We build large welded steel structures and lose many hours welding long grooves by hand. We need a crane-portable groove welding robot that is set down on the workpiece, finds the groove and welds it.

1. Volume is 40 units a year.
2. Works cost is at most EUR 45,000 a unit without the supply frame. Tooling for the whole product is at most EUR 30,000.
3. From one position it welds grooves on the plate up to 1,500 mm from the middle of its base, over a sector of at least 150°.
4. It carries 8 kg at its tool face, welding head included, at full reach. The tool face follows ISO 9409-1-50-4-M6.
5. Tack-ups vary. It must measure each groove itself before welding.
6. One crane hook lifts it, with our shackle (28 mm pin). It weighs at most 180 kg and stands at most 1,400 mm high when parked. Lifting parts carry twice the weight.
7. Its base covers at most 750 x 500 mm of plate, flat or slightly curved. We can't weld or drill fixing points.
8. If power or air fails, it keeps its hold on the plate and nothing drops. The crane driver must see when it is free to lift.
9. It runs from our supply frame: 48 V DC (60 A peak), 42 V and 24 V, weld current of 500 A, 450 A of it without pause, cooling water, shielding gas and air. No mains on the unit.
10. It carries its own wire: 1.2 mm, on 15 kg spools of 300 x 100 mm for a 50 mm hub.
11. The moving machine is sealed to IP65 against grinding dust and hosed water.
12. Torch necks and any protective glass are changed on site with hand tools.

We are a small machine builder. We have no presses or moulds of our own, and two fitters assemble everything.

---

**What the brief fixes**

1. The tool tip has to travel 1,500 mm from a base 750 mm long, so the machine reaches far beyond its footprint and pulls at the plate. The two hard cases are the machine stretched out with 8 kg, and the whole unit on the hook.

**An arm, a mast and a deck**

2. A gantry covering 1,500 mm to both sides needs a beam of 3 m and feet far outside the allowed base. A six-axis arm folds up beside its foot. Its links are 899 and 715 mm and the wrist adds 136 mm: 1,750 mm from the shoulder axis to the last wrist axis.

3. The wire feeder stands on a mast behind the arm. The wire drive alone weighs 5.4 kg; at the forearm's upper end, 0.9 m out, it would add 5.4 x 9.81 x 0.9 = 48 N m to a shoulder gear that has almost none to spare (decision 6). The price is a torch hose of 2.6 m, which slides through an eye on the knee. The mast also carries spool, terminals, stop button and lifting lug. The wire conduit leaves on the far side of the spool, away from the parked arm: on the near side it would stand in the last 35° of the arm's 180° and leave 145°, 5° too few.

**Holding on without power**

4. Electromagnets let go when power fails, and clamps need an edge. Two permanent magnets, switched off by air, hold 12 kN each. They stand 456 mm apart, and each swivels on its pivots to suit a curved plate. The worst pull comes with the arm stretched along the magnets, which are 349 mm long: its 356 N m (decision 6) pries both about their ends with 356 / (2 x 0.175) = 1,020 N each, and the 715 N m of a hard stop (decision 9) with 2,040 N.

5. Flux switches in both stop channels let the arm run only while both magnets grip. The air valve opens only on command, with the arm parked and braked. A green lamp shows the crane driver that both magnets are off, so far on the mast's far side only (check 8).

**Torque, axis by axis**

6. The stretched arm with its head loads the shoulder with an estimated 278 N m. The head weighs about 3.6 kg, so a full 8 kg adds 4.4 x 9.81 x 1.8 = 78 N m: 356 N m.

| Axes | Needed | Lasting | Peak |
|---|---|---|---|
| 1, 2 | 356 N m (tilt on axis 1, torque on axis 2) | 281 | 433 |
| 3 | 8 x 9.81 x 0.9 + 10 x 9.81 x 0.6 = 130 N m | 140 | 204 |
| 4 to 6 | 8 x 9.81 x 0.23 = 18 N m, plus the wrist's own weight | 29 | 70 |

The large motor gives 6 x 100 x 0.7 = 420 N m, so the gear sets the lasting limit there. The large crossed roller bearing takes 450 N m of tilt. A hard stop of the shoulder can tilt axis 1 with 715 N m (decision 9): the large joints need a stronger bearing. What a stop of axis 1 does to the elbow's, good for 150 N m, is to be worked out.

7. Planetary gears with 3 arc minutes of play would move the tip by 1.5 mm at 1,750 mm, more than the wire's diameter. Strain wave gears of 100:1 avoid that play and are hollow, so the harness runs inside.

8. Three joint sizes share one plan: gear, frameless motor, brake, encoder and drive board in a cartridge that slides into its housing. Six separate designs would cost more; six large joints would overload the shoulder.

9. Spring-applied brakes close when power is lost. The large one holds at least 5 x 100 = 500 N m at the output. Driven backward through the gear it can pass 500 / 0.7, about 715 N m, and the bolted faces are sized for that. Eight M8 on the cup's 40 mm circle hold 8 x 27 kN x 0.12 x 20 mm = 518 N m, so two 5 mm dowels take the other 197 N m. The output flange sits on a 76 mm circle and holds by friction alone, 985 N m.

**Links and housings at 40 a year**

10. Die-casting tools would use up the tooling money. Milling a large housing from solid starts with a block of 148 x 173 x 169 mm, 11.7 kg. Sand casting in A356 needs four patterns for six housings and the forearm's knee. It asks for even walls (5, 4.5 and 4 mm), thick rims and a blend in the crook.

11. The links are 6061-T6 tubes, 114.3 x 4 and 90 x 3 mm, bonded and dowelled to turned ends. Bending puts 356,000 / 36,900 = 10 N/mm² in the upper tube, so stiffness matters more than strength. Its dowel holes lie on the neutral axis of that bending.

12. Each link ends in a 14 mm deep socket with radial screws and one dowel, under a rubber band. Foam gaskets, squeezed from 2 to 1.3 mm, seal the caps. The caps are printed in ASA, which needs no mould.

**Finding the groove, keeping the tip true**

13. Touching with the wire would take some 90 touches for a 1.5 m groove, at three every 50 mm. A laser line scanner reads the profile as the arm passes. Scanner and torch holder each sit on a round and a diamond pin, on one 8 mm bracket. A bar between them shields the scanner's glass from the arc.

14. The torch sits in a laminate sleeve that keeps weld current off the arm; a dowel stops it turning. The neck is a quick-change type, and two screws free the glass.

**Mast, deck and feeder**

15. Deck and spine are 20 mm S355 and the mast plates 6 mm, laser-cut and welded. The lug has three 32 mm holes for the 28 mm shackle pin, so the hook can sit near the centre of gravity. Covers are bent sheet. The live wire drive stands on a laminate block.

**Power, hoses and stopping**

16. Seven sockets take the supply. The weld socket is rated 600 A at 60%: 600 x √0.6 = 465 A without pause. A 120 mm² cable leads on to the feeder.

17. 48 V and a bus run from board to board through the hollow shafts. The controller limits the arm to 2.9 kW, which is 48 V x 60 A. When a separate stop line loses its voltage, the brakes close, whatever the boards' controllers do.

**Making**

- Sand cast, then milled: joint housings, knee.
- Turned: gear cases, stator supports, flanges, shafts, tube ends, foot, sensor housing, cross pin.
- Laser-cut, some bent: deck, mast, brackets, covers, window frame.
- Milled: scanner housing, torch holder, shield bar, heat spreaders, drive insulator.
- Printed: caps, cable holders.
- Sawn: link tubes, cross tubes, deck rail and strip, rubber bands.
- Bought: gears, motors, bearings, brakes, encoders, magnets, wire drive, torch, scanner, force sensor, sockets.

**Assembly and service**

1. Build six cartridges on the bench; in each gear the wave generator goes in last, turned into the round cup.
2. Slide them into their housings and join the links from the base out, threading the harness.
3. Weld and coat deck and mast; fit lug, magnets, sockets, feeder and spool.
4. Bolt down the foot, plug in the harness under the hanging arm, set the arm in and lock its socket. A padded trestle under the shoulder and one under the wrist, each good for the whole arm, carry it while hands are under it, and the crane's sling stays taut.
5. Fit the head, lay the hoses, calibrate the tip.

The feeder door lifts off after half a turn of four thumb screws.

**Check against the brief**

1. 40 a year: the processes need no permanent moulds or dies; the two fitters' hours are to be tested.
2. Cost and tooling: not costed; EUR 45,000 and EUR 30,000 stay open until all parts are priced. Shared joint sizes, four sand patterns, printed caps and laser-cut plate serve them.
3. Reach: met. The tip hangs 234 mm below the last axis, which then lies 110 mm under the shoulder: √(1,750² - 110²) = 1,747 mm, less 82 mm to the middle of the magnets, against 1,500. Sector: 180° of travel, 150° of it free. Where these end, 40° from the parked pose, the middle of the forearm passes the torch hose below the feeder at 236 x cos 40° - 190 x sin 40° + 46 - 12 = 93 mm, and with its holder and hose it needs 104 / 2 + 24 = 76 mm. In the last 30° it must keep outside spool and torch hose, so close grooves there are to be tested. For these, any sweep that the stops on axis 1 cost is missing from the 150°, which is to be worked out. The wire's run from coil to feeder is to be tested. The torch hose has only 0.1 m in hand when the arm is stretched, also to be tested.
4. 8 kg at full reach: missed as a lasting load, 356 N m against 281; only a passing one stays under the peak of 433. The estimated 278 N m of the arm with its welding head leaves almost no margin. The large joint needs a bigger gear, good for 356 x 1.1 = 392 N m lasting, which its motor can drive, and a wider housing round it; that costs weight and money. The elbow has only 10 N m in hand, 130 against 140, on a guessed forearm: its parts are to be weighed. So are the wrist's, which may add 11 N m. Tool face: met, four M6 and a 6 mm pin on a 50 mm circle.
5. Groove measuring: provided; accuracy to be tested.
6. Mass: about 160 kg of 180 before the large joints grow, an estimate to be weighed. Height: met, about 1,250 mm of 1,400 at the hose's arch. Lifting at twice the weight: met by calculation in the lug, where 2 x 180 kg in the outer hole give 3,532 x 86 / 7,170 = 42 N/mm² at the inner one, against 355; cross pin, shelf and welds to be proof-loaded.
7. Base: met, 616 x 428 mm of 750 x 500. Hold on thin, painted or curved plate: to be tested.
8. Power or air failure: met at rest, as springs keep the magnets on and the brakes hold 500 N m against 356, 250 against 130, and 80 against 18 and the wrist's weight; stopping time to be tested. Lift lamp: missed, as it shows on the far side only; it needs others that show all round.
9. Supply: sockets for every service, and no mains. With only 3% in hand at the weld socket, 450 A without pause isn't shown yet; heating of socket, cable and torch to be tested.
10. Spool: met, 300 x 100 mm on a 50 mm hub.
11. IP65: to be tested.
12. Neck and glass: met, by a quick-change neck and two screws; return of the tip to be tested.

Other trade-offs: the axes have no hard stops, so the controller alone keeps the arm off mast and hoses. Axis 1 must get fixed stops, with buffers still to be worked out that catch the swinging arm within the tilt that its bearings take, 450 N m at the shoulder and 150 N m at the elbow, and a separate safety controller must watch the angles of all axes and open the stop line before the arm meets mast or hoses; the stopping distance is to be worked out and may cost some sweep. The edges of three large covers are brushed by hand.

The model that follows has no stops, angle watch, bigger gear, stronger bearing or all-round lamps yet. All five hold up the release.

design.py (build123d, millimetres) builds the pieces and their assembly, and ends with product, the parts list, where each made piece names the folder of its shop programs. Its other words: bodies: what moves as one, the first standing still; joins: how the copies of a body hold; joints: a tree, each at 0 in the pose drawn; couples: gears, screws, belts and cables; cables: drawn only; order: each copy with the way it comes from, and how far; show: about six seconds of the product at work; stands: false if it is held, hung or bolted down; mounted: what a wall, door or bench holds; yearly: how many are made in a year; spec: the ratings, loads, sizes and flows of such a product; drives: what moves each axis; tools: tool points with their payload. Part 1 of 4:

FILE: design.py
"""Crane-portable groove welding robot: a six-axis arm, a mast with wire feeder and spool, and a deck on two switchable magnets."""

import functools
import math
from types import SimpleNamespace

from build123d import *


# ---------------------------------------------------------------- fits and fasteners
SLIP = 0.04  # off the diameter of a turned pilot
PILOT = 0.01  # off the diameter of the pilots that centre a gear
SPIGOT_SLIP = 0.06  # off the diameter of a spigot in a machined bore
PIN_SLIP = 0.02  # on the diameter of the reamed hole that a dowel slides into
DIAMOND_SLIP, DIAMOND_WAIST, DIAMOND_FLANK = 0.04, 0.8, 30  # off the diameter of a diamond pin's head; its width between the flanks in diameters, and their angle
BOND = 0.4  # off the diameter of a lap that is bonded into a tube, drawn to its bore within 0.25
PRESS, LIGHT_PRESS = 0.012, 0.008  # on the diameter of a bearing's journal, ground to k5: above 18, and up to 18
FLOAT = 0.012  # off the diameter of a journal on which a bearing floats, ground to g5
RETAIN = 0.04  # on the diameter of a seat that takes retaining compound
FLAT = 0.7  # depth of the rotor shaft's drive flats
LEAD = 0.6  # lead-in chamfer
PLATE_BREAK, SHEET_BREAK = 0.4, 0.3  # on the cut edges that a hand meets
REAM_STOCK, REAM_LEAD = 0.2, 0.5  # the drill before a reamer is so much thinner, and runs on so far
PITCH = {3: 0.5, 4: 0.7, 5: 0.8, 6: 1, 8: 1.25, 10: 1.5, 12: 1.75}
TAP_DRILL = {3: 2.5, 4: 3.3, 5: 4.2, 6: 5, 8: 6.8, 10: 8.5, 12: 10.2}
FINE = {8: 1, 12: 1, 25: 1.5}  # pitch of the threads of M8 sockets (IEC 61076-2-104), M12 buttons and M25 sockets (IEC 60423)
CLEAR = {3: 3.4, 4: 4.5, 5: 5.5, 6: 6.6, 8: 9, 10: 11, 12: 13.5}
COUNTERBORE = {3: 6.2, 4: 7.6, 5: 9.2, 6: 10.6, 8: 14}
CAP_HEAD = {3: 5.5, 4: 7, 5: 8.5, 6: 10, 8: 13, 10: 16, 12: 18}  # ISO 4762
KEY = {3: 2.5, 4: 3, 5: 4, 6: 5, 8: 6, 10: 8, 12: 10}
SMALL_KEY = {3: 2, 4: 2.5, 5: 3, 6: 4, 8: 5}  # ISO 7380 and ISO 10642
BUTTON_HEAD = {3: 5.7, 4: 7.6, 5: 9.5, 6: 10.5}
SUNK_HEAD = 2.24  # ISO 10642: head diameter in thread diameters
# Socket screws in the arm are class 12.9. Screws in metal take thread locker, and the bolted faces of the joints take flange sealant.

# ---------------------------------------------------------------- the arm
DECK_Z = 125
SHOULDER_HEIGHT = 219
UPPER_ARM, FOREARM = 899, 715
FLANGE_REACH = 143  # axis 5 to the tool flange
UPPER_ARM_LEAN, FOREARM_LEAN, TOOL_TURN = 30, 5.6, 5  # the parked pose
# Every joint turns 360 each way. The controller ends the sweep of axis 1 before the folded arm meets feeder or mast, and beyond -40 it keeps the forearm outside spool and torch hose.
TURN, BASE_SWEEP = 360, (-70, 110)

GAP = 1  # between a gear case and the next link
SOCKET = 14  # depth of every link's socket
BAND_W, BAND_T = 16, 1.5
BAND_GRIP = 0.3  # the band is stretched onto its seat
RIM_AT = 8  # radial screws from a socket's mouth
RIM_SINK = 0.4  # their heads lie under the band
SOCKET_PIN, PIN_SINK = (6, 16), 0.5  # one radial dowel clocks each socket
BLEND = 4  # in the crook of a housing
CROOK_WALL = 9  # the core leaves no more under the large housing's blend, so that the rims feed it
CAP_TILT, CAP_RISE, CAP_WALL = 37, 0.45, 3.5  # the cap's seat: its tilt, and its distance from the corner in barrel radii
CAP_SCREW_IN, CAP_SIDE_IN, CAP_BOSS, CAP_LUG = 7, 5, 11, 8
CAP_SHOULDER, CAP_THREAD, CAP_SCREW_HEAD = (4, 4), (3, 6), (7, 1.5)  # the screws' shoulders stop on the housing and set the gasket's gap
BASE_CAP_RISE = 0.82
GASKET_T, GASKET_GAP = 2, 1.3  # soft closed-cell foam: 80 N close a large cap
POST_H, RING_T, READER_T = 6, 2.5, 2.2


def joint_size(**sizes):
    """One size of joint. Its z = 0 is the gear case's outer face; the output looks to +z and the housing's branch to +x."""
    j = SimpleNamespace(**sizes)
    j.mouth = j.barrel - j.collar
    j.cup_z = -j.bearing_w
    j.spline_back = j.cup_z - j.cup_l
    j.spline_front = j.spline_back + j.spline_w
    j.wall_back = j.spline_back - j.front_wall
    j.stack_front = j.wall_back - 1 - j.winding
    j.stack_back = j.stack_front - j.stack
    j.brake_front = j.stack_back - j.winding - 2
    j.brake_back = j.brake_front - j.brake_t
    j.shaft_end = j.brake_back - 0.5 - RING_T
    j.board_z = j.brake_back - POST_H
    j.shaft_d, j.tube_d = j.main_bearing[0], j.inner_bearing[0]
    j.lead_r = (j.motor_d + j.gap_d) / 4
    j.way_r = j.lead_r - j.lead / 2 - 0.3
    j.shaft_fit, j.tube_fit = j.shaft_d + (PRESS if j.shaft_d > 18 else LIGHT_PRESS), j.tube_d - FLOAT
    j.cup_depth = j.cup_screw[1] - j.boss_t - j.clamp_t + 1.5
    j.rated = min(j.lasting, math.floor(j.motor_nm * RATIO * EFFICIENCY))
    j.motor_amps = math.ceil(j.peak / (RATIO * EFFICIENCY * j.nm_per_amp))
    return j


# rated is the lesser of what the motor holds for good through the gear and of lasting, the gear's limit on its average torque; peak is the gear's repeated peak.
# The welding head at full reach stays within rated. The whole payload at full reach is a passing load: the controller holds each gear's average to its limit.
# The windings give 42 V at top speed, which leaves 6 V of the 48 for their resistance.
RATIO, EFFICIENCY = 100, 0.7
GEAR_N = 16  # screws of a circular spline; they and those of the collar hold 1.6 times the brake's torque at their lowest preload
LARGE = joint_size(
    name="Large", d=148, wall=5, collar=20, barrel=119, branch=95, n=8,
    seat=124, collar_pcd=136, collar_n=12, collar_screw=(5, 20), spigot=126, rim_n=16, rim_screw=(6, 20),
    bearing_d=124, bearing_w=22, ring_w=15, race_d=96, roller=4, tilt_nm=450, seal=(104, 4), flange_pcd=76, flange_screw=(8, 16), flange_pin=(6, 16, 8), pin_pcd=76,
    gear=32, pitch_d=81.28, spline_d=110, spline_w=14, gear_pcd=100, gear_screw=(5, 25), gear_bite=11, skirt=17,
    cup_l=38, boss_d=54, boss_t=7, pilot=26, cup_pcd=40, cup_screw=(8, 25), cup_pin=(5, 16, 10), cup_pin_pcd=45, clamp_t=5, bore=16,
    main_bearing=(40, 52, 7), inner_bearing=(20, 32, 7), front_wall=14, support_d=114,
    motor_d=100, gap_d=75, rotor_bore=62, stack=38, winding=6, brake_t=16, brake_pcd=107, brake_d=114, disc_d=74,
    board_d=96, board_t=2, board_bore=18, post_pcd=88, post_angle=44, power_at=(30, -21.5), bus_at=(-13, 11.5), motor_at=(32, 12, 6), thermistor_at=(140, 1), cap_sides=(-28, 36),
    bus_lane=17, lead_out=70, wire=3.6, lead=3.6, motor_nm=6, nm_per_amp=0.135, brake_nm=5, brake_watts=12, lasting=281, peak=433, speed=180)
MEDIUM = joint_size(
    name="Medium", d=116, wall=4.5, collar=16, barrel=88, branch=108, n=8,
    seat=94, collar_pcd=105, collar_n=12, collar_screw=(4, 20), spigot=96, rim_n=12, rim_screw=(5, 20),
    bearing_d=85, bearing_w=18, ring_w=18, race_d=58, roller=3.2, tilt_nm=150, seal=(66, 4), flange_pcd=47, flange_screw=(6, 16), flange_pin=(5, 12, 6), pin_pcd=48,
    gear=25, pitch_d=63.5, spline_d=85, spline_w=10, gear_pcd=75, gear_screw=(4, 50), gear_bite=6, skirt=5,
    cup_l=32, boss_d=41, boss_t=5, pilot=20, cup_pcd=30, cup_screw=(6, 20), cup_pin=(4, 10, 6), cup_pin_pcd=34, clamp_t=4, bore=13,
    main_bearing=(30, 42, 7), inner_bearing=(17, 26, 5), front_wall=11, support_d=93,
    motor_d=80, gap_d=58, rotor_bore=46, stack=26, winding=4.5, brake_t=12, brake_pcd=86, brake_d=79, disc_d=60,
    board_d=80, board_t=2, board_bore=16, post_pcd=72, post_angle=44, power_at=(29, -21), bus_at=(-12, 11.5), motor_at=(32, 12, 6), thermistor_at=(140, 1), cap_sides=(4,),
    bus_lane=14, lead_out=58, wire=3.6, lead=3, motor_nm=2.35, nm_per_amp=0.1, brake_nm=2.5, brake_watts=9, lasting=140, peak=204, speed=240)
SMALL = joint_size(
    name="Small", d=90, wall=4, collar=16, barrel=68, branch=67, n=6,
    seat=70, collar_pcd=80, collar_n=8, collar_screw=(3, 16), spigot=74, rim_n=6, rim_screw=(4, 16),
    bearing_d=62, bearing_w=14, ring_w=14, race_d=36, roller=3.2, tilt_nm=50, seal=(45, 4), flange_pcd=28, flange_screw=(5, 16), flange_pin=(3, 10, 4), pin_pcd=30,
    gear=17, pitch_d=43.18, spline_d=60, spline_w=6.5, gear_pcd=54, gear_screw=(3, 40), gear_bite=6, skirt=5,
    cup_l=26, boss_d=33, boss_t=4, pilot=13, cup_pcd=24, cup_screw=(5, 16), clamp_t=3, bore=9,
    main_bearing=(25, 37, 7), inner_bearing=(12, 21, 5), front_wall=8, support_d=64,
    motor_d=50, gap_d=36, rotor_bore=28, stack=14, winding=4, brake_t=10, brake_pcd=57, brake_d=64, disc_d=37,
    board_d=65, board_t=1.6, board_bore=11, post_pcd=57, post_angle=28, power_at=(19, -11), bus_at=(-9, 12), motor_at=(41, 3, 3.7), thermistor_at=(102, -1), cap_sides=(-9,),
    bus_lane=10, lead_out=98, wire=2.2, lead=1.9, motor_nm=0.42, nm_per_amp=0.08, brake_nm=0.8, brake_watts=6, lasting=51, peak=70, speed=300)
SIZES = LARGE, MEDIUM, SMALL
RING_PCD, RING_N, RING_SCREW, RING_GRIP = 114, 16, (4, 16), 8  # the large bearing takes the whole arm's moment: its race lies in line with the gear screws and it has screws of its own
MOTOR_N, MOTOR_SCREW, MOTOR_SCREW_AT, MOTOR_SINK = 6, (4, 12), 10.5, 0.3  # the large motor goes in last, and radial screws hold it in the gear case's skirt, so far behind the circular spline
BRAKE_SCREW, BRAKE_FLANGE, BRAKE_ANGLE = (3, 10), 4, 75
# On a board, +x looks to the branch. The 48 V terminals stand at the y of power_at (for the wires of the hollow shaft, and of the branch) and the bus plugs at bus_at
# The motor's leads arrive at motor_at (x, pitch, height), and its thermistor's at thermistor_at (angle, and the way that it runs along x)
POWER_X, POWER_PITCH, POWER_H, POWER_SCREWS = 1.5, 10.5, 3.6, (4, 3)  # plus has the thicker screw, which the minus lug doesn't take
BUS_WIRE, BUS_PLUG_H, BRAKE_PLUG, MOTOR_SOCKET, MOTOR_TERMINAL, READER_W = 2, 7.3, (-15, -19.5), 24.5, 30, 8
TWIN_LEAD, TWIN_RUN, THERMISTOR_WAY = 1.2, 11, 3  # the leads of brake and thermistor, their run to the middle of their sockets, and the slot in the brake
SPREADER_X, SPREADER_Y, SPREADER_LEG, SPREADER_WEB, SPREADER_POST, SPREADER_NICK = (12, 24.5), 19, 19, 2, 6, 18  # under the bridge of a large or medium board
PAD_T, PAD_GAP = 0.5, 0.4
KNEE_LEG, KNEE_BEAD = 80, (72, 4, 1.5)  # the forearm's knee, from its corner toward the elbow joint; place, half width and height of the bead above its lower band

FOOT_D, FOOT_RIM, FOOT_PCD, FOOT_POCKET, FOOT_SEAT = 204, 28, 180, 36, 26
FOOT_H = SHOULDER_HEIGHT - LARGE.barrel - GAP
FOOT_MOUTH = Pos(0, 0, FOOT_H) * Rot(0, 0, -180 / LARGE.rim_n)  # turned so that a driver passes the spine on both sides
ARM_SOCKET_ANGLE, ARM_SOCKET_AT, ARM_SOCKET_SEAT, ARM_SOCKET_THREAD, ARM_PLUG_L = 60, (86, 40), 36, 12, 50  # on the far side of the foot
FOOT_PLUG = (22, 30)  # the harness plugs into the back of that socket while the arm hangs over the foot
UPPER_TUBE, FORE_TUBE = (114.3, 4), (90, 3)  # diameter (4 inch pipe above) and wall
TUBE_LAP, TUBE_PIN, SPIGOT_WALL = 30, (5, 8), 13  # bonded length, the dowel that clocks each end, and the wall of its spigot
UPPER_PIN_SIDE, FORE_PIN_SIDE = 180, 0  # both toward the mast
# Each tube end: straight part, whole length, end of its slope, and the blends at both ends of the slope
SHOULDER_FLARE, ELBOW_FLARE, KNEE_FLARE, WRIST_FLARE = (22, 66, 44, 14, 50), (2, 5, 5, 0, 0), (3, 90, 46, 0, 280), (2, 4, 4, 0, 0)
UPPER_TUBE_L = UPPER_ARM - LARGE.branch - MEDIUM.branch - SHOULDER_FLARE[1] - ELBOW_FLARE[1]
FORE_TUBE_L = FOREARM - MEDIUM.branch - SMALL.branch - KNEE_FLARE[1] - WRIST_FLARE[1]
HOLDER_L, HOLDER_SLIT, HOLDER_EAR, HOLDER_NOTCH = 58, 3, (18, 36), (22, 34)  # the ears' reach and width over both; the notch between them, and its length
UPPER_HOLDER_D, FORE_HOLDER_D = 134, 104
EYE_AT, EYE_BOSS, EYE_BORE, EYE_WIRE, EYE_STUD = 56, (16, 10), 28, 4, (6, 9)  # the hose slides through an eye on the knee

FLANGE_Z = FLANGE_REACH - SMALL.barrel  # the tool flange's face, from the last gear case
SENSOR_FLOOR, SENSOR_TOP, SENSOR_D, SENSOR_PCD = 24, 58, 60, 46
FLANGE_D, FLANGE_PCD, FLANGE_RECESS, RECESS_DEPTH, FLANGE_PIN = 63, 50, 31.5, 6, 6  # ISO 9409-1-50-4-M6
PIN_DEPTH, TOOL_SOCKET_Z = 8, 40
SENSOR_RING, SENSOR_RING_Z = (75, 2), SENSOR_TOP - 4  # O-ring between sensor and housing
SENSOR_PILOT, LOCATING_PIN = (24, 3), (4, 12)
PIN_SHANK = LOCATING_PIN[1] // 2  # the half of a locating pin that is pressed in
DIAMOND_SHANK_D = 3  # in the tool bracket's through holes: the wider head stops on the bracket and is shut in by a blind hole
DIAMOND_SEAT = DIAMOND_SHANK_D - 0.03  # reamed under size, so that the pin can't turn
TOOL_SOCKET_ANGLE, TOOL_SOCKET_SEAT, PLUG_SHANK = 210, (14, 0.8), 12

# ---------------------------------------------------------------- the welding head: x along it, y up, z out of the flange
BRACKET_T, HEAD_T = 8, 65
SCANNER_X, HEAD_BOTTOM, SCANNER_TOP = (-142, -78), -121, (-22, -2)
SCANNER_POCKET, SCANNER_AT, HEAD_FLOOR = (54, 72), (-110, -72), 4
SCANNER_SCREWS = [(-136, -115), (-84, -115), (-110, -28)]
SCANNER_PITCH, PLUG_DEPTH = 44, 26
WINDOW_D, WINDOW_T, WINDOW_OPEN, WINDOW_PITCH, WINDOW_FRAME = 36, 2, 30, 48, (58, 42, 1.5)
WINDOW_SEAL, WINDOW_SEAT = 1, WINDOW_T + 0.8
SHIELD_X, SHIELD_TOP = (-78, -50), 22
SHIELD_SCREWS, SHIELD_POCKET = [(-64, -113), (-64, -1)], (20, 96)
SHIELD_PLAY = 0.5  # each side of the painted bar, so that the torch holder sits on its pins alone
HOLDER_OUTLINE = [(-50, -110), (42, -110), (56, -124), (84, -96), (52, -64), (-50, 14)]
HOLDER_POCKET = [(-46, -88), (-28, -106), (11, -106), (36, -81), (30, -53), (-27, -9), (-46, -16)]
HOLDER_SCREWS = [(-42, -3), (42, -66), (-42, -102)]
HOLDER_PINS, SCANNER_PINS = [(34, -100), (-33, -5)], [(-124, -52), (-96, -92)]  # a round pin and a diamond pin each: they keep the wire's tip true to the scanner
TORCH_AT, TORCH_Z, TORCH_ANGLE = (68, -80), 42, 45
TORCH_D, SLEEVE_D, SLEEVE_L, TORCH_SET = 25, 32, 38, (12, 28)
SLEEVE_COLLAR, TORCH_PIN, TORCH_PIN_AT = (44, 8), (3, 10, 6), 19  # the dowel that keeps the bent torch from turning
TORCH_BEND, TORCH_DROP, TORCH_BODY, GUARD_L = 71, 104, 110, 205  # along the torch
GUARD_WIRE, GUARD_PITCH, GUARD_COILS = 3, 8, 16

# ---------------------------------------------------------------- deck and magnets
MIDDLE_Y = 35  # magnets, mast and spool are centred here, and the arm stands to one side
DECK_X, DECK_Y, DECK_T = (-113, 262), (-112, 238), 20
LUG_T, LUG_R, PIVOT_Z, MAGNET_SPAN = 12, 32, 46, 456
LUG_SCREWS, LUG_THREAD = [-70 + 64 * k for k in range(5)], 15
HOOK_END, HOOK_SLOT = 383, (330, 352)
RAIL, STRIP = (12, 22), (168, 12, 10)
MAGNET_W, MAGNET_H, MAGNET_POLE, MAGNET_NECK = 80, 78, 48, 13
ACTUATOR = (112, 44, 26)  # it passes the deck's edge at any tilt of its magnet
DECK_CABLE_AT = (165, 80)
CABLE_HOLE, GROMMET = 44, (39, 45.2, 10, 52, 2)  # its bore, outside and length, and its flange

# ---------------------------------------------------------------- mast
PLATE_T, SHEET_T = 6, 2
MAST_W, MAST_BACK, MAST_FRONT, MAST_STEP = 200, 206, 106, 137
MAST_BOTTOM, MAST_WAIST, MAST_SHELF, MAST_TOP, MAST_NOSE = 335, 532, 1098, 1192, 56
SPINE_T, SPINE_X, SPINE_HOLE = 20, (124, 256), (206, 182, 46)
LIFT_T, LIFT_R, LIFT_HOLE, LIFT_HOLES = 12, 32, 32, (-2, 41, 84)
PIN_AT, PIN_D, PIN_OUT, CROSS_TUBE = (160, 1139), 30, 24, (70, 4)
UPPER_COVER_SCREWS = [(147, z) for z in (560, 690, 820)]
LOWER_COVER_SCREWS = [(160, z) for z in (365, 495)]
STOP_AT, STOP_BOX = (139, 1050), 64
MONITOR_AT, MONITOR_BOX = (129, 928), (44, 128, 44)
TERMINAL_Z, AIR_VALVE_Z, LEAD_HOLE_Z = 680, 560, 806
FUSE_AT, FUSE_BOX, FUSE_PITCH = (-40, 750), (48, 16, 24), 34
LAMP_AT, LAMP = (180, 1000), (22, 30)  # on the far cheek
RELAY_Z, CHOPPER_Z, CHOPPER_H = 885, 990, 110
SOCKET_BRACKET_X, SOCKET_BRACKET_Z, SOCKET_BRACKET_Y, SOCKET_BRACKET_CORNER, TIE_HOLE = (176, 270), (240, 305), -62, 34, (7, 12, 22)
SOCKET_PLATE_Y, SOCKET_PLATE_TOP, GRIP_HOLE = 165, 285, (142, 260, 16)  # beyond the spine; the supply cable's grip is shackled in the hole
# Thread and length of each bulkhead socket, the play of its hole and the depth of the flat that keys it
CURRENT_SOCKET, POWER_SOCKET, CONTROL_SOCKET, COUPLING, SOCKET_PLAY, KEY_FLAT, PANEL_NUT = (30, 45), (32, 30), (25, 14), (12, 20), 0.5, 1, 5
SPOOL_X, SPOOL_Z, SPOOL_D, SPOOL_W, HUB_D, HUB_PCD, HUB_FLANGE = 222, 482, 300, 100, 50, 84, 6  # spool S300 (ISO 544) on a 50 mm hub
# The conduit's inlet lies in the middle plane of the spool and points along the wire's tangent
GUIDE_AT, GUIDE_TILT, GUIDE_W, GUIDE_T, GUIDE_BEND, BRACKET_SHEET = (SPOOL_X + SPOOL_W / 2, 295, 448), 19, 40, 6, 10, 4
GUIDE_HOLES, GUIDE_NOSE, GUIDE_BELL = (184, 214), 30, 150  # along its bracket; length and radius of the bell mouth

# ---------------------------------------------------------------- wire feeder
FEEDER_W, FEEDER_Z, FEEDER_SHEET = 260, (770, 966), 1.5
DOOR_X, DOOR_SLOPE, HOOD_X, HOOD_SLOPE = (220, 403), 77, (405, 516), 42
HOOD_SLOT, FINGER_HOLE, DOOR_NOTCH = (418, 472, 880), (372, 88, 34), (90, 70)
TRAY_Z, TRAY_END, TRAY_SIDE, TRAY_BACK = 748, 457, 46, (180, 100)
FEEDER_SCREW_Z, DOOR_SCREWS, HOOD_SCREWS = 782, [(x, side) for x in (315, 387) for side in (-1, 1)], [(411.5, -1), (416, 1), (446, 1)]
WIRE_X, WIRE_Z, ROLL_D, ROLL_PITCH = 275, 873, 40, 60
DRIVE_FEET = [(x, y) for x in (258, 312) for y in (-70, 70)]
GAS_VALVE_FEET = [(396, -102), (424, -78)]
# The wire drive is live. Its screws lie in closed wells of a laminate block, and the block has screws of its own into blind holes
INSULATOR_T, DRIVE_WELL, DRIVE_WELL_D, DRIVE_WASHER, INSULATOR_BITE = 20, 14, 13, (6.4, 12, 1.6), 12
INSULATOR_FEET = [(x, y) for x in (258, 312) for y in (-35, 35)]
SPIGOT_D, SHIELD_D, HOSE_D = 36, 42, 24  # the drive's inlet and outlet, the insulating cups over them, and the torch hose

ALUMINIUM, STRONG, CAST, LAMINATE = "aluminium 6061-T6", "aluminium 7075-T6", "aluminium A356", "phenolic laminate"
STEEL, MILD, SHEET, SHAFT = "structural steel S355", "mild steel S235", "steel DC01", "alloy steel 42CrMo4"

UP = (Align.CENTER, Align.CENTER, Align.MIN)
DOWN = (Align.CENTER, Align.CENTER, Align.MAX)
FLIP = Rot(180, 0, 0)


# ================================================================ sketches and features that many pieces share
def sind(angle):
    return math.sin(math.radians(angle))


def cosd(angle):
    return math.cos(math.radians(angle))


def half_section(*corners):
    """The section of a turned piece, from corners (radius, z) or (radius, z, chamfer)."""
    points = []
    for before, here, after in zip(corners[-1:] + corners[:-1], corners, corners[1:] + corners[:1]):
        at = Vector(here[:2])
        points += [at + (Vector(other[:2]) - at).normalized() * here[2] for other in (before, after)] if len(here) > 2 else [at]
    return Plane.XZ * Face(Wire.make_polygon(points))


def ring_section(inner_d, outer_d, z0, z1, edge=0.3):
    return half_section(*[(d / 2, z, edge) for d, z in ((inner_d, z0), (outer_d, z0), (outer_d, z1), (inner_d, z1))])


def outline(*corners):
    """A flat outline, from corners (x, y) or (x, y, radius)."""
    with BuildSketch() as flat:
        with BuildLine():
            Polyline(*[c[:2] for c in corners], close=True)
        make_face()
        for x, y, radius in (c for c in corners if len(c) > 2):
            fillet(flat.vertices().sort_by_distance((x, y, 0))[0], radius)
    return flat.sketch


def folded(t, *corners, radius=None):
    """The section of bent sheet: corners lie on its outer face, anticlockwise; the inside radius is one thickness unless given."""
    radius, points = radius or t, [Vector(c) for c in corners]
    normals = [(b - a).normalized().rotate(Axis.Z, 90) for a, b in zip(points, points[1:])]
    inward = [normals[0], *[(a + b) / (1 + a.dot(b)) for a, b in zip(normals, normals[1:])], normals[-1]]
    inner = [p + n * t for p, n in zip(points, inward)]
    side = lambda line, r: [(p.X, p.Y, r) if 0 < k < len(line) - 1 else (p.X, p.Y) for k, p in enumerate(line)]
    return outline(*side(points, radius + t), *side(inner[::-1], radius))


def bolt_circle(pcd, n, z=0, start=0, flip=False):
    return [Rot(0, 0, start + 360 * k / n) * Pos(pcd / 2, 0, z) * (FLIP if flip else Pos()) for k in range(n)]


def sideways(r, z, angle=0):
    return Rot(0, 0, angle) * Pos(r, 0, z) * Rot(0, 90, 0)


def radial(j, r, z):
    """The places of a socket's radial screws, each looking outward."""
    return [sideways(r, z, 360 * (k + 0.5) / j.rim_n) for k in range(j.rim_n)]


def drill(places, d, depth):
    with Locations(*places):
        Cylinder(d / 2, depth, align=DOWN, mode=Mode.SUBTRACT)


def tap(places, m, depth):
    """Blind threads, with the tap drill's run-on."""
    drill(places, m, depth)
    drill(places, TAP_DRILL[m], depth + 3 * PITCH[m])


def ream(places, d, depth):
    """Blind dowel holes, with the drill's run-on."""
    drill(places, d, depth)
    drill(places, round(d - REAM_STOCK, 1), depth + REAM_LEAD)


def counterbore(places, m, head_depth, depth):
    drill(places, COUNTERBORE[m], head_depth)
    drill(places, CLEAR[m], depth)


def countersink(places, m, depth, sunk=0.0):
    drill(places, CLEAR[m], depth)
    r = SUNK_HEAD * m / 2 + sunk + 0.2
    with Locations(*[p * Pos(0, 0, 0.2) for p in places]):
        Cone(m / 4, r, r - m / 4, align=DOWN, mode=Mode.SUBTRACT)


def break_plate(plate):
    """Chamfers both faces of a flat plate, round its outline and the holes that it has so far."""
    chamfer(plate.faces().filter_by(Plane.XY).edges(), PLATE_BREAK)


def break_sheet(sheet, t, size):
    """Chamfers both rims of the cuts in bent sheet, but for screw holes and the bends' ends in a closed corner."""
    cuts = [f for f in sheet.faces() if any(abs(e.length - t) < 1e-6 for e in f.edges()) and f.area < t * sum(e.length for e in f.edges()) / 2]
    edges = [e for f in cuts for e in f.edges()]
    rims = [e for f in cuts if f.area > 4 * t * t for e in f.edges() if sum(e.is_same(other) for other in edges) == 1]
    if size:
        chamfer([e for e in rims if not (e.is_closed and e.radius < CLEAR[4])], size)


def hexagon(af, z=0):
    return Pos(0, 0, z) * Face(Wire.make_polygon([(af / 2 / cosd(30) * cosd(60 * k), af / 2 / cosd(30) * sind(60 * k)) for k in range(6)]))


def threads(places, m, depth, male=False, pitch=None):
    """The threads of a bought unit, for the product's list."""
    return [{"male": male, "d": m, "pitch": pitch or PITCH.get(m, 1), "from": list(p.position), "to": list((p * Pos(0, 0, -depth)).position)} for p in places]


# ================================================================ standard parts
@functools.cache
def make_cap_screw(m, length):
    with BuildPart() as screw:
        revolve(half_section((0, -length), (m / 2, -length, 0.12 * m), (m / 2, 0), (CAP_HEAD[m] / 2, 0), (CAP_HEAD[m] / 2, m, 0.1 * m), (0, m)), Axis.Z)
        extrude(hexagon(KEY[m], m), -0.55 * m, mode=Mode.SUBTRACT)
    return screw.part


@functools.cache
def make_sunk_screw(m, length):
    r = SUNK_HEAD * m / 2
    with BuildPart() as screw:
        revolve(half_section((0, -length), (m / 2, -length, 0.1 * m), (m / 2, m / 2 - r), (r, 0), (0, 0)), Axis.Z)
        extrude(hexagon(SMALL_KEY[m]), -0.44 * m, mode=Mode.SUBTRACT)
    return screw.part


@functools.cache
def make_button_screw(m, length):
    r, h = BUTTON_HEAD[m] / 2, 0.55 * m
    with BuildPart() as screw:
        revolve(half_section((0, -length), (m / 2, -length, 0.12 * m), (m / 2, 0), (r, 0), (r, 0.15 * h), (0.8 * r, 0.65 * h), (0.45 * r, h), (0, h)), Axis.Z)
        extrude(hexagon(SMALL_KEY[m], h), -0.35 * m, mode=Mode.SUBTRACT)
    return screw.part


def make_shoulder_screw():
    (d, length), (m, thread), (head, h) = CAP_SHOULDER, CAP_THREAD, CAP_SCREW_HEAD
    with BuildPart() as screw:
        revolve(half_section((0, -length - thread), (m / 2, -length - thread, 0.12 * m), (m / 2, -length), (d / 2, -length), (d / 2, 0), (head / 2, 0), (head / 2, h, 0.5), (0, h)), Axis.Z)
        extrude(hexagon(SMALL_KEY[m], h), -h, mode=Mode.SUBTRACT)
    return screw.part


def make_set_screw(m, length):
    with BuildPart() as screw:
        revolve(half_section((0, -length), (m / 2, -length, m / 6), (m / 2, 0), (0, 0)), Axis.Z)
        extrude(hexagon(m / 2), -m / 2, mode=Mode.SUBTRACT)
    return screw.part


def make_thumb_screw(m, length):
    with BuildPart() as screw:
        revolve(half_section((0, -length), (m / 2, -length, 0.12 * m), (m / 2, 0), (2 * m, 0, 0.4), (2 * m, 3.5, 0.4), (0, 3.5)), Axis.Z)
    return screw.part


def make_nut(m, af, height):
    with BuildPart() as nut:
        extrude(hexagon(af), height)
        Hole(m / 2)
    return nut.part


def make_lock_nut(m, af, height):
    with BuildPart() as nut:
        extrude(hexagon(af), height)
        Cylinder(af / 2 - 0.4, height + 1.5, align=UP)
        Hole(m / 2)
    return nut.part


def make_ring(inner_d, outer_d, z0, z1, edge=0.3):
    with BuildPart() as ring:
        revolve(ring_section(inner_d, outer_d, z0, z1, edge), Axis.Z)
    return ring.part


def make_o_ring(bore, cord):
    with BuildPart() as ring:
        Torus((bore + cord) / 2, cord / 2)
    return ring.part


def make_bush(bore, d, length, flange_d, flange_t):
    """The flange stands on z = 0 and the sleeve points down."""
    with BuildPart() as bush:
        revolve(half_section((bore / 2, -length), (d / 2, -length, 0.5), (d / 2, 0), (flange_d / 2, 0), (flange_d / 2, flange_t), (bore / 2, flange_t)), Axis.Z)
    return bush.part


def make_dowel(d, length):
    with BuildPart() as dowel:
        Cylinder(d / 2, length, align=UP)
        chamfer(dowel.edges().filter_by(GeomType.CIRCLE), min(0.5, d / 10))
    return dowel.part


def make_diamond_pin(d, length, shank, shank_d=None):
    """Its shank, ground to m6, is pressed in. Its head bears on two lands that look along y, and takes up 0.12 along x in its hole."""
    r, head, waist = (shank_d or d) / 2, (d - DIAMOND_SLIP) / 2, DIAMOND_WAIST * d / 2
    tip = waist * cosd(DIAMOND_FLANK) / sind(DIAMOND_FLANK)
    with BuildPart() as pin:
        revolve(half_section((0, 0), (r, 0, 0.1 * d), (r, shank), (head, shank), (head, length, 0.15 * d), (0, length)), Axis.Z)
        with BuildSketch(Plane.XY.offset(shank)):
            Circle(d)
            Polygon((waist, 0), (0, tip), (-waist, 0), (0, -tip), mode=Mode.SUBTRACT)
        extrude(amount=length - shank, mode=Mode.SUBTRACT)
    return pin.part


def make_inner_ring(bore, outside, width):
    return make_ring(bore, bore + 0.32 * (outside - bore), 0, width, 0.5)


def make_outer_ring(bore, outside, width):
    return make_ring(bore + 0.32 * (outside - bore) + 0.4, outside, 0, width, 0.5)


def make_standoff():
    with BuildPart() as post:
        extrude(hexagon(5.5), POST_H)
        Cylinder(1.5, 5, align=DOWN)
        drill([Pos(0, 0, POST_H)], 3, 4.5)
    return post.part


# ================================================================ the drive of a joint: bought units
def gear_screws(j):
    """The large ones go in from the motor's side and bite in the gear case; the others go in from the output and bite in the stator support."""
    if j is LARGE:
        return bolt_circle(j.gear_pcd, GEAR_N, j.spline_back, flip=True)
    return bolt_circle(j.gear_pcd, GEAR_N, j.spline_back - j.gear_bite + j.gear_screw[1])


def motor_screws(d):
    """On that diameter, each looking outward."""
    return [sideways(d / 2, LARGE.spline_back - MOTOR_SCREW_AT, 360 * (k + 0.5) / MOTOR_N) for k in range(MOTOR_N)]


def cup_threads(j):
    return bolt_circle(j.cup_pcd, j.n, j.cup_z, 180 / j.n, flip=True)


def cup_pins(j, z, flip=False):
    """Two dowels between the screws of a large or medium cup keep it from slipping when the brake stops the arm. Cup and bearing ring come reamed as a pair, and the output shaft's flange shuts the dowels in."""
    return bolt_circle(j.cup_pin_pcd, 2, z, flip=flip)


def flange_threads(j):
    return bolt_circle(j.flange_pcd, j.n, GAP)


def flange_pin(j, z):
    """The pilot centres the flange, one diamond pin between its screws clocks it, and the screws' friction carries the torque. The pin gives way toward the pilot."""
    return Rot(0, 0, 180 / j.n) * Pos(j.pin_pcd / 2, 0, z)


def ring_screws(z):
    return bolt_circle(RING_PCD, RING_N, z, 180 / RING_N)


def posts(j, z):
    return [Rot(0, 0, angle) * Pos(j.post_pcd / 2, 0, z) for angle in (j.post_angle, 180, -j.post_angle)]


def post_places(j):
    return [p * FLIP for p in posts(j, j.brake_back)]


def make_bearing_outer_ring(j):
    """The crossed roller bearing's fixed ring, with the V of its raceway and the seal's seat."""
    r, (seal_d, seal_w) = j.race_d / 2 + 0.2, j.seal
    race, v = -(j.ring_w + seal_w) / 2, j.roller
    with BuildPart() as ring:
        revolve(half_section((seal_d / 2, 0, 0.3), (j.bearing_d / 2, 0, 0.3), (j.bearing_d / 2, -j.ring_w, LEAD), (r, -j.ring_w), (r, race - v), (r + v, race),
                             (r, race + v), (r, -seal_w), (seal_d / 2, -seal_w)), Axis.Z)
        if j is LARGE:
            counterbore(ring_screws(0), RING_SCREW[0], j.ring_w - RING_GRIP, j.ring_w)
        else:
            counterbore(bolt_circle(j.gear_pcd, GEAR_N), j.gear_screw[0], -gear_screws(j)[0].position.Z, j.ring_w)
    return ring.part


def make_bearing_inner_ring(j):
    r, race, v, hub = j.race_d / 2, -(j.ring_w + j.seal[1]) / 2, j.roller - 0.1, j.boss_d / 2 + 1
    with BuildPart() as ring:
        revolve(half_section((j.pilot / 2, GAP, LEAD), (r, GAP, LEAD), (r, race + v), (r + v, race), (r, race - v), (r, 0.5 - j.ring_w), (hub, 0.5 - j.ring_w), (hub, j.cup_z), (j.pilot / 2, j.cup_z, LEAD)), Axis.Z)
        drill(flange_threads(j), j.flange_screw[0], 11)
        drill([flange_pin(j, GAP)], j.flange_pin[0], j.flange_pin[2])
        drill(cup_threads(j), j.cup_screw[0], j.cup_depth)
        if j is not SMALL:
            drill(cup_pins(j, j.cup_z, flip=True), j.cup_pin[0], j.cup_pin[2])
    return ring.part


def make_lip_seal(j):
    r, (seal_d, w) = j.race_d / 2, j.seal
    with BuildPart() as seal:
        revolve(half_section((seal_d / 2, 0), (seal_d / 2, -w, 0.4), (seal_d / 2 - 1.2, -w), (seal_d / 2 - 1.2, -1.2), (r + 1.8, -1.2), (r + 1.2, 0.8 - w), (r, 0.8 - w), (r, 1.6 - w), (r + 0.8, 0)), Axis.Z)
    return seal.part


def make_circular_spline(j):
    with BuildPart() as ring:
        revolve(ring_section(1.002 * j.pitch_d, j.spline_d, j.spline_back, j.spline_front, LEAD), Axis.Z)
        drill(bolt_circle(j.gear_pcd, GEAR_N, j.spline_front), CLEAR[j.gear_screw[0]], j.spline_w)
    return ring.part


def make_flexspline(j):
    r, t, boss, floor = 0.4965 * j.pitch_d, 0.012 * j.pitch_d, j.boss_d / 2, j.cup_z - 1
    with BuildPart() as cup:
        revolve(half_section((j.pilot / 2, j.cup_z, 0.3), (boss, j.cup_z), (boss, floor), (r - t / 2, floor, 3 * t), (r - t / 2, j.spline_front + t), (r, j.spline_front), (r, j.spline_back + 0.5),
                             (r - 1.5 * t, j.spline_back + 0.5), (r - 1.5 * t, floor - t, 2.5 * t), (boss, floor - t), (boss, j.cup_z - j.boss_t), (j.pilot / 2, j.cup_z - j.boss_t, LEAD)), Axis.Z)
        drill([p * FLIP for p in cup_threads(j)], CLEAR[j.cup_screw[0]], j.boss_t)
        if j is not SMALL:
            drill(cup_pins(j, j.cup_z), j.cup_pin[0] + PIN_SLIP, j.boss_t)
    return cup.part


def drive_flat(j, z0, z1):
    """What a hub's D-bore has more than a round one, and the shaft less."""
    with Locations((j.shaft_d / 2 - FLAT, 0, z0)):
        return Box(FLAT + 0.5, 2 * math.sqrt(j.shaft_d * FLAT) + 1, z1 - z0, align=(Align.MIN, Align.CENTER, Align.MIN), mode=Mode.PRIVATE)


def make_wave_generator(j):
    """The elliptical hub with its thin bearing; the groove is where the balls run."""
    r, balls, hub, bore = 0.475 * j.pitch_d, 0.41 * j.pitch_d, j.shaft_d / 2 + 1.7, j.shaft_d / 2
    with BuildPart() as plug:
        revolve(half_section((bore, j.spline_front, 0.3), (balls - 1.2, j.spline_front), (balls - 1.2, j.spline_front - 2), (balls + 1.2, j.spline_front - 2), (balls + 1.2, j.spline_front),
                             (r, j.spline_front, 0.4), (r, j.spline_back + 0.6), (hub, j.spline_back + 0.6), (hub, j.spline_back), (bore, j.spline_back, 0.4)), Axis.Z)
        add(Pos(RETAIN / 2, 0) * drive_flat(j, j.spline_back + 0.5, j.spline_front - 0.5))
    return plug.part


def make_stator(j):
    with BuildPart() as stack:
        revolve(ring_section(j.gap_d, j.motor_d, j.stack_back, j.stack_front, 0.5), Axis.Z)
        with Locations(*bolt_circle(j.gap_d, 18, j.stack_back)):
            Box(2.4, 1.2, j.stack, align=UP, mode=Mode.SUBTRACT)  # slot mouths between the teeth
    return stack.part


def make_windings(j):
    with BuildPart() as windings:
        for z in (j.stack_front, j.stack_back - j.winding):
            revolve(ring_section(j.gap_d + 2.6, j.motor_d - 5, z, z + j.winding, 1), Axis.Z)
    return windings.part


def make_rotor(j):
    d = j.gap_d - 1.2
    with BuildPart() as rotor:
        revolve(ring_section(j.rotor_bore, d, j.stack_back - 2, j.stack_front + 2, 0.5), Axis.Z)
        with Locations(*bolt_circle(d, 20, j.stack_back - 2)):
            Box(4, 0.6, j.stack + 4, align=UP, mode=Mode.SUBTRACT)  # between the magnets
    return rotor.part


def make_brake(j):
    """Coil, springs and armature in one case, with the disc running in its groove. A wall parts the groove from the ways of the motor's and the thermistor's leads."""
    r, disc, groove, flange = j.shaft_d / 2 + 3.5, j.disc_d / 2 + 0.5, j.brake_front - 2, j.brake_front - BRAKE_FLANGE
    step = [(j.support_d / 2, flange, 0.4), (j.brake_d / 2, flange)] * (j.brake_d < j.support_d)
    with BuildPart() as brake:
        revolve(half_section((r, j.brake_front), (j.support_d / 2, j.brake_front, 0.4), *step, (j.brake_d / 2, j.brake_back, 0.4), (r, j.brake_back), (r, groove - 2.4),
                             (disc, groove - 2.4), (disc, groove), (r, groove)), Axis.Z)
        counterbore(bolt_circle(j.brake_pcd, 3, j.brake_back, BRAKE_ANGLE, flip=True), 3, j.brake_t - BRAKE_FLANGE, j.brake_t)
        drill(post_places(j), 3, 5.5)
        for angle, width in ((0, 3 * j.lead + 10), (-j.thermistor_at[0], THERMISTOR_WAY)):
            with Locations(Rot(0, 0, angle) * Pos(j.way_r, 0, j.brake_back)):
                Box(j.support_d, width, j.brake_t, align=(Align.MIN, Align.CENTER, Align.MIN), mode=Mode.SUBTRACT)
    return brake.part


def make_brake_disc(j):
    r, disc, groove = (j.shaft_d + RETAIN) / 2, j.disc_d / 2, j.brake_front - 2.2
    with BuildPart() as hub:
        revolve(half_section((r, j.brake_front + 1, 0.5), (r + 3, j.brake_front + 1), (r + 3, groove), (disc, groove), (disc, groove - 2), (r + 3, groove - 2),
                             (r + 3, j.brake_back - 0.5), (r, j.brake_back - 0.5)), Axis.Z)
        add(Pos(RETAIN / 2, 0) * drive_flat(j, j.brake_back, j.brake_front - 0.5))
    return hub.part


def make_motor_encoder_ring(j):
    return make_ring(j.shaft_d + RETAIN, j.shaft_d + 8, j.shaft_end, j.shaft_end + RING_T)


def make_output_encoder_ring(j):
    return make_ring(j.tube_d + RETAIN, j.inner_bearing[1] - 1, j.shaft_end, j.shaft_end + RING_T)


def reader_span(j):
    return -j.shaft_d / 2 - 4, -j.board_bore / 2 - 1.5


def brake_plug(j):
    return [v * j.board_d / SMALL.board_d for v in BRAKE_PLUG]


def thermistor_plug(j):
    angle, way = j.thermistor_at
    return j.lead_r * cosd(angle) + way * TWIN_RUN, j.lead_r * sind(angle)


def power_terminals(j, side):
    """Plus and minus: on side 1 for the wires of the hollow shaft, on side -1 for those of the branch."""
    return [(POWER_X + POWER_PITCH * k, j.power_at[0]) if side > 0 else (POWER_X, j.power_at[1] - POWER_PITCH * k) for k in (0, 1)]


def make_encoder_reader(j):
    x0, x1 = reader_span(j)
    with BuildPart() as reader:
        with Locations(((x0 + x1) / 2, 0, j.board_z)):
            Box(x1 - x0, READER_W, READER_T, align=UP)
    return reader.part


# ================================================================ the drive of a joint: made pieces
SKIRT_D = LARGE.seat - 2
SKIRT_WALL = (SKIRT_D - LARGE.spline_d) / 2
MOTOR_BITE = MOTOR_SCREW[1] + MOTOR_SINK - SKIRT_WALL


def collar_grip(j):
    return j.collar_screw[1] - 2 * j.collar_screw[0]


def flange_grip(j):
    return j.flange_screw[1] - 9


def collar_screws(j):
    return bolt_circle(j.collar_pcd, j.collar_n, collar_grip(j) - j.collar)


def flange_screws(j):
    return bolt_circle(j.flange_pcd, j.n, GAP + flange_grip(j))


def cup_screws(j):
    return [p * Pos(0, 0, j.boss_t + j.clamp_t) for p in cup_threads(j)]


def brake_screws(j):
    return bolt_circle(j.brake_pcd, 3, j.brake_front - BRAKE_FLANGE, BRAKE_ANGLE, flip=True)


def make_gear_case(j):
    """Its rim is the ring that shows beside the band. It seats the crossed roller bearing, the circular spline and the stator support, whose heat its skirt takes to the housing."""
    seat, end, cup = (j.seat - SPIGOT_SLIP) / 2, j.spline_back - j.skirt, j.pitch_d / 2 + 2
    with BuildPart() as case:
        revolve(half_section((j.bearing_d / 2, 0, LEAD), (j.d / 2, 0, LEAD), (j.d / 2, -j.collar, LEAD), (seat, -j.collar), (seat, -j.collar - 8), (j.seat / 2 - 1, -j.collar - 11),
                             (j.seat / 2 - 1, end, LEAD), (j.spline_d / 2, end, LEAD), (j.spline_d / 2, j.spline_front), (cup, j.spline_front, LEAD), (cup, -j.ring_w, LEAD), (j.bearing_d / 2, -j.ring_w)), Axis.Z)
        counterbore(bolt_circle(j.collar_pcd, j.collar_n), j.collar_screw[0], j.collar - collar_grip(j), j.collar)
        if j is LARGE:
            tap(bolt_circle(j.gear_pcd, GEAR_N, j.spline_front, flip=True), j.gear_screw[0], j.gear_bite + 1.5)
            tap(ring_screws(-j.ring_w), RING_SCREW[0], RING_SCREW[1] - RING_GRIP + 1.5)
            countersink(motor_screws(SKIRT_D), MOTOR_SCREW[0], SKIRT_WALL + 1, MOTOR_SINK)
        else:
            drill(bolt_circle(j.gear_pcd, GEAR_N, -j.ring_w), CLEAR[j.gear_screw[0]], -j.ring_w - j.spline_front)
    return case.part


def make_stator_support(j):
    """Its pilot and the seat of the sealed rotor bearing centre the wave generator. The bearing is pressed in with retaining compound, and the pilot goes in with thermal paste."""
    outside, width, pilot, r = j.main_bearing[1], j.main_bearing[2], (j.spline_d - PILOT) / 2, j.support_d / 2
    stator, coils, shoulder = j.motor_d / 2 + 0.025, j.motor_d / 2 - 1.5, j.spline_back - j.skirt - 1
    rebate, heads = (j.gear_pcd - CAP_HEAD[j.gear_screw[0]]) / 2 - 1, j.spline_back - j.gear_screw[0] - 0.5
    nose = [(rebate, j.spline_back, LEAD), (rebate, heads), (pilot, heads, LEAD)] if j is LARGE else [(pilot, j.spline_back, LEAD)]  # it passes the heads of the large gear screws
    with BuildPart() as support:
        revolve(half_section((outside / 2, j.spline_back, LEAD), *nose, (pilot, shoulder), (r, shoulder, LEAD), (r, j.brake_front, LEAD), (stator, j.brake_front, LEAD),
                             (stator, j.stack_front), (coils, j.stack_front), (coils, j.wall_back), (outside / 2 - 1.5, j.wall_back), (outside / 2 - 1.5, j.spline_back - width), (outside / 2, j.spline_back - width)), Axis.Z)
        if j is LARGE:
            tap(motor_screws(j.spline_d), MOTOR_SCREW[0], MOTOR_BITE + 1.5)
        else:
            tap(bolt_circle(j.gear_pcd, GEAR_N, j.spline_back), j.gear_screw[0], j.gear_bite + 1.5)
        tap(bolt_circle(j.brake_pcd, 3, j.brake_front, BRAKE_ANGLE, flip=True), 3, 7.5)
    return support.part


def flat_spans(j):
    return (j.spline_back, j.spline_front), (j.shaft_end, j.brake_front)


def make_rotor_shaft(j):
    """Its flats drive the wave generator and the brake disc; the main bearing and the wave generator are pressed on with retaining compound, and the rotor is bonded against the collar."""
    outside, width, r, magnets = j.inner_bearing[1] + RETAIN, j.inner_bearing[2], j.shaft_fit / 2, (j.rotor_bore - SLIP) / 2
    shoulder, collar, way = j.shaft_d / 2 + 1.7, j.rotor_bore / 2 + 1.8, outside / 2 - 1.5
    with BuildPart() as shaft:
        revolve(half_section((outside / 2, j.spline_front, 0.4), (r, j.spline_front, 0.4), (r, j.spline_back - j.main_bearing[2]), (shoulder, j.spline_back - j.main_bearing[2]), (shoulder, j.wall_back - 1),
                             (collar, j.wall_back - 1), (collar, j.stack_front + 2), (magnets, j.stack_front + 2), (magnets, j.brake_front + 1, 0.3), (r, j.brake_front + 1), (r, j.shaft_end, 0.4),
                             (outside / 2, j.shaft_end, 0.4), (outside / 2, j.brake_back + width), (way, j.brake_back + width), (way, j.spline_front - width), (outside / 2, j.spline_front - width)), Axis.Z)
        add([drive_flat(j, *span) for span in flat_spans(j)], mode=Mode.SUBTRACT)
    return shaft.part


def make_output_shaft(j):
    """Its flange clamps the cup's bottom; its tube guards the harness and brings the output's angle back to the encoder. Both shaft bearings slide on it, clear of the shoulder."""
    boss, r, pilot = j.cup_z - j.boss_t, j.tube_fit / 2, (j.pilot - PILOT) / 2
    with BuildPart() as shaft:
        revolve(half_section((j.bore / 2, j.cup_z + 4, 0.4), (pilot, j.cup_z + 4, 0.4), (pilot, boss), (j.boss_d / 2, boss, 0.4), (j.boss_d / 2, boss - j.clamp_t, 0.4), (r + 1.2, boss - j.clamp_t),
                             (r + 1.2, j.spline_front + 1.5), (r, j.spline_front + 1.5), (r, j.shaft_end, 0.4), (j.bore / 2, j.shaft_end, 0.4)), Axis.Z)
        drill(bolt_circle(j.cup_pcd, j.n, boss, 180 / j.n), CLEAR[j.cup_screw[0]], j.clamp_t)
    return shaft.part


def rim_bite(j):
    return j.rim_screw[1] + RIM_SINK + BAND_T - (j.d - j.spigot) / 2

def pin_bite(j):
    return SOCKET_PIN[1] + PIN_SINK + BAND_T - (j.d - j.spigot) / 2


def make_output_flange(j):
    r, pilot, top = (j.spigot - SPIGOT_SLIP) / 2, (j.pilot - SLIP) / 2, GAP + SOCKET
    with BuildPart() as flange:
        revolve(half_section((j.bore / 2, top, 2), (r, top, 1), (r, GAP, LEAD), (pilot, GAP), (pilot, GAP - 3, 0.4), (j.bore / 2, GAP - 3, 0.4)), Axis.Z)
        counterbore(bolt_circle(j.flange_pcd, j.n, top), j.flange_screw[0], SOCKET - flange_grip(j), SOCKET)
        tap(radial(j, j.spigot / 2, GAP + RIM_AT), j.rim_screw[0], rim_bite(j) + 1.5)
        drill([flange_pin(j, top)], j.flange_pin[0] + PIN_SLIP, SOCKET)
        ream([sideways(j.spigot / 2, GAP + RIM_AT)], SOCKET_PIN[0], pin_bite(j) + 1.5)
    return flange.part


def make_drive_board(j):
    """The bridge and the plugs are on top; the logic and the encoder's reader are underneath."""
    with BuildPart() as board:
        Cylinder(j.board_d / 2, j.board_t, align=UP)
        Hole(j.board_bore / 2)
        drill(posts(j, j.board_t), 3.2, j.board_t)
        for side in (1, -1):
            for at, m in zip(power_terminals(j, side), POWER_SCREWS):
                drill([Pos(*at, j.board_t)], {3: 3.2, 4: 4.3}[m], j.board_t)  # under the terminal's screw
        if j is SMALL:
            drill([Pos(MOTOR_SOCKET + 4.32, 0, j.board_t)], 3, j.board_t)  # the peg of the Micro-Fit motor socket
        else:
            drill([Pos(MOTOR_TERMINAL, s * j.motor_at[1], j.board_t) for s in (-1, 0, 1)], 3.2, j.board_t)  # under the motor terminals' screws
    return board.part


def spreader_posts(j, z):
    return posts(j, z)[::2]


def spreader_outline(j):
    """A web under the bridge, between two legs that pass the terminals' pins."""
    (x0, x1), r = SPREADER_X, j.brake_d / 2 if j is MEDIUM else j.board_d / 2
    half = [(x1, SPREADER_Y, 3.5), (r, SPREADER_Y), (r, r), (SPREADER_LEG, r), (SPREADER_LEG, SPREADER_Y + 4, 3.5), (x0, SPREADER_Y, 1)]
    with BuildSketch() as flat:
        add(outline(*half, *[(x, -y, *radius) for x, y, *radius in half[::-1]]))
        Circle(r, mode=Mode.INTERSECT)
    return flat.sketch


def spreader_arch(j):
    """Its way over the encoder's rings: the height, then x and diameter of each cut. A nick takes off the feather edges where the large arch breaks out."""
    return POST_H - PAD_GAP - SPREADER_WEB, [(0, j.shaft_d + 9.5)] + [(SPREADER_X[1], SPREADER_NICK)] * (j is LARGE)


def make_heat_spreader(j):
    """It carries the board, and leads the bridge's heat through the brake's case into the stator support. z = 0 lies on the brake, on thermal paste."""
    height, cuts = spreader_arch(j)
    with BuildPart() as spreader:
        extrude(spreader_outline(j), POST_H - PAD_GAP)
        with Locations(*spreader_posts(j, 0)):
            Cylinder(SPREADER_POST / 2, POST_H, align=UP)
        for x, d in cuts:
            drill([Pos(x, 0, height)], d, height)
        drill(spreader_posts(j, POST_H), CLEAR[3], POST_H)
    return spreader.part


def make_thermal_pad():
    with BuildPart() as pad:
        with Locations((sum(SPREADER_X) / 2, 0, POST_H - PAD_GAP)):
            Box(SPREADER_X[1] - SPREADER_X[0] - 0.5, 2 * SPREADER_Y - 2, PAD_T, align=UP)
    return pad.part


def make_band(j):
    with BuildPart() as band:
        Cylinder(j.d / 2, BAND_W, align=UP)
        Hole(j.d / 2 - BAND_T - BAND_GRIP)
    return band.part


# ================================================================ housings: the axes cross at the origin, the barrel runs to +z and the branch to +x
BRANCH = Rot(0, 90, 0)
EYE = Pos(0, MEDIUM.d / 2, EYE_AT) * Rot(-90, 0, 0)


def bullet(r, *corners):
    """The section of a barrel with a ball end at the origin; corners run from its side to the axis."""
    ball = Edge.make_three_point_arc((0, -r), (r * sind(45), -r * cosd(45)), (r, 0))
    return Plane.XZ * Face(Wire([ball, *Wire.make_polygon([(r, 0), *corners, (0, -r)], close=False).edges()]))


def cap_plane(j, above=0.0):
    normal = Vector(-sind(CAP_TILT), 0, -cosd(CAP_TILT))
    return Plane(normal * (CAP_RISE * j.d / 2 + above), x_dir=(cosd(CAP_TILT), 0, -sind(CAP_TILT)), z_dir=normal)


def cap_screws(j):
    """In the cap's own plane, each with its x outward: the two ends, then a pair at each of cap_sides."""
    r = j.d / 2
    places = [Pos(-r * (1 - CAP_RISE * sind(CAP_TILT)) / cosd(CAP_TILT) + CAP_SCREW_IN, 0) * Rot(0, 0, 180), Pos(r * (1 - CAP_RISE * cosd(CAP_TILT)) / sind(CAP_TILT) - CAP_SCREW_IN - 2, 0)]
    for along in j.cap_sides:
        x, _, z = cap_plane(j).from_local_coords((along, 0, 0))
        across_ = math.sqrt((r - CAP_SIDE_IN) ** 2 - min(x, 0) ** 2 - min(z, 0) ** 2)
        places += [Pos(along, side * across_) * Rot(0, 0, side * 90) for side in (1, -1)]
    return places


def drive_room(j):
    """The section that the drive needs as it slides in, to the top of its board."""
    front, back, step, end = max(j.support_d, j.board_d) / 2 + 1, max(j.brake_d, j.board_d) / 2 + 1, j.barrel + j.brake_front - BRAKE_FLANGE - 1, j.barrel + j.board_z - j.board_t - 1
    return half_section((0, j.mouth / 2), (front, j.mouth / 2), *[(front, step), (back, step)] * (back < front), (back, end), (0, end))


def elbow(r, barrel, branch):
    """Two barrels that meet in a ball corner."""
    with BuildPart() as body:
        revolve(bullet(r, (r, barrel), (0, barrel)), Axis.Z)
        with Locations(BRANCH):
            Cylinder(r - 0.3, branch, align=UP)
    return body.part


@functools.cache
def housing_skin(j_d, barrel, branch):
    r = j_d / 2
    with BuildPart() as skin:
        add(elbow(r, barrel, branch))
        with BuildSketch(Plane.XY.offset(r + BLEND)):
            Circle(r - 0.8)
        revolve(axis=Axis((r + BLEND, 0, r + BLEND), (0, -1, 0)), revolution_arc=90)
    return skin.part


def crook_room(j, barrel, branch):
    """The hollow under the blend, as far as those places along barrel and branch."""
    r = j.d / 2
    with BuildPart() as room:
        with BuildSketch(Plane.XY.offset(r + BLEND)):
            Circle(r - 0.8 - CROOK_WALL)
        revolve(axis=Axis((r + BLEND, 0, r + BLEND), (0, -1, 0)), revolution_arc=90)
        Box(branch, j.d, barrel, align=(Align.MIN, Align.CENTER, Align.MIN), mode=Mode.INTERSECT)
    return room.part


def housing_room(j, barrel, branch, barrel_bore, branch_bore):
    """The hollow: thick rims at both mouths, lugs for the cap's screws and, in the knee, a boss for the hose's eye."""
    r, rim = j.d / 2 - j.wall, SOCKET + 3
    with BuildPart() as room:
        revolve(bullet(r, (r, barrel - rim - 10), (barrel_bore / 2, barrel - rim), (barrel_bore / 2, barrel), (0, barrel)), Axis.Z)
        revolve(BRANCH * half_section((0, 0), (r - 0.6, 0), (r - 0.6, branch - rim - 10), (branch_bore / 2, branch - rim), (branch_bore / 2, branch), (0, branch)), Axis.X)
        if j is LARGE:
            add(crook_room(j, barrel - rim - 10, branch - rim - 10))
        with BuildSketch(cap_plane(j, -CAP_LUG)):
            with Locations(*[place * Pos(10, 0) for place in cap_screws(j)]):
                SlotCenterToCenter(20, CAP_BOSS)
        extrude(amount=CAP_LUG + 4, mode=Mode.SUBTRACT)
        revolve(drive_room(j), Axis.Z)  # the drive passes the lugs
        if barrel != j.mouth:
            drill([EYE], *EYE_BOSS)
    return room.part


def socket(j, mouth):
    """Cuts a link's socket: its bore, the band's seat and the holes of the radial screws and the dowel. The mouth's z looks outward."""
    r, seat = j.spigot / 2, j.d / 2 - BAND_T
    axis = Axis(mouth.position, Plane(mouth).z_dir)
    revolve(mouth * half_section((0, -SOCKET), (r, -SOCKET), (r, -LEAD), (r + LEAD + 1, 1), (0, 1)), axis, mode=Mode.SUBTRACT)
    revolve(mouth * half_section((seat, 1), (seat, -BAND_W), (j.d / 2 + 2, -BAND_W), (j.d / 2 + 2, 1)), axis, mode=Mode.SUBTRACT)
    countersink([mouth * p for p in radial(j, seat, -RIM_AT)], j.rim_screw[0], seat - r + 1, RIM_SINK)
    drill([mouth * sideways(seat, -RIM_AT)], SOCKET_PIN[0] + PIN_SLIP, seat - r + 1)


def cap_seat(j):
    split(bisect_by=cap_plane(j), keep=Keep.BOTTOM)
    drill([cap_plane(j).location * p for p in cap_screws(j)], CAP_THREAD[0], CAP_BOSS - 1)


def make_housing(j):
    with BuildPart() as housing:
        add(housing_skin(j.d, j.mouth, j.branch))
        add(housing_room(j, j.mouth, j.branch, j.seat, j.spigot - 6), mode=Mode.SUBTRACT)
        cap_seat(j)
        revolve(half_section((0, j.mouth), (0, j.mouth - 2), (j.seat / 2 + LEAD - 2, j.mouth - 2), (j.seat / 2 + LEAD, j.mouth)), Axis.Z, mode=Mode.SUBTRACT)
        tap(bolt_circle(j.collar_pcd, j.collar_n, j.mouth), j.collar_screw[0], 2 * j.collar_screw[0] + 1.5)
        socket(j, BRANCH * Pos(0, 0, j.branch))
    return housing.part


def knee_bead():
    (at, half, height), r = KNEE_BEAD, MEDIUM.d / 2
    return BRANCH * half_section((r - 2, at - half), (r - 0.6, at - half), (r + height, at), (r - 0.6, at + half), (r - 2, at + half))
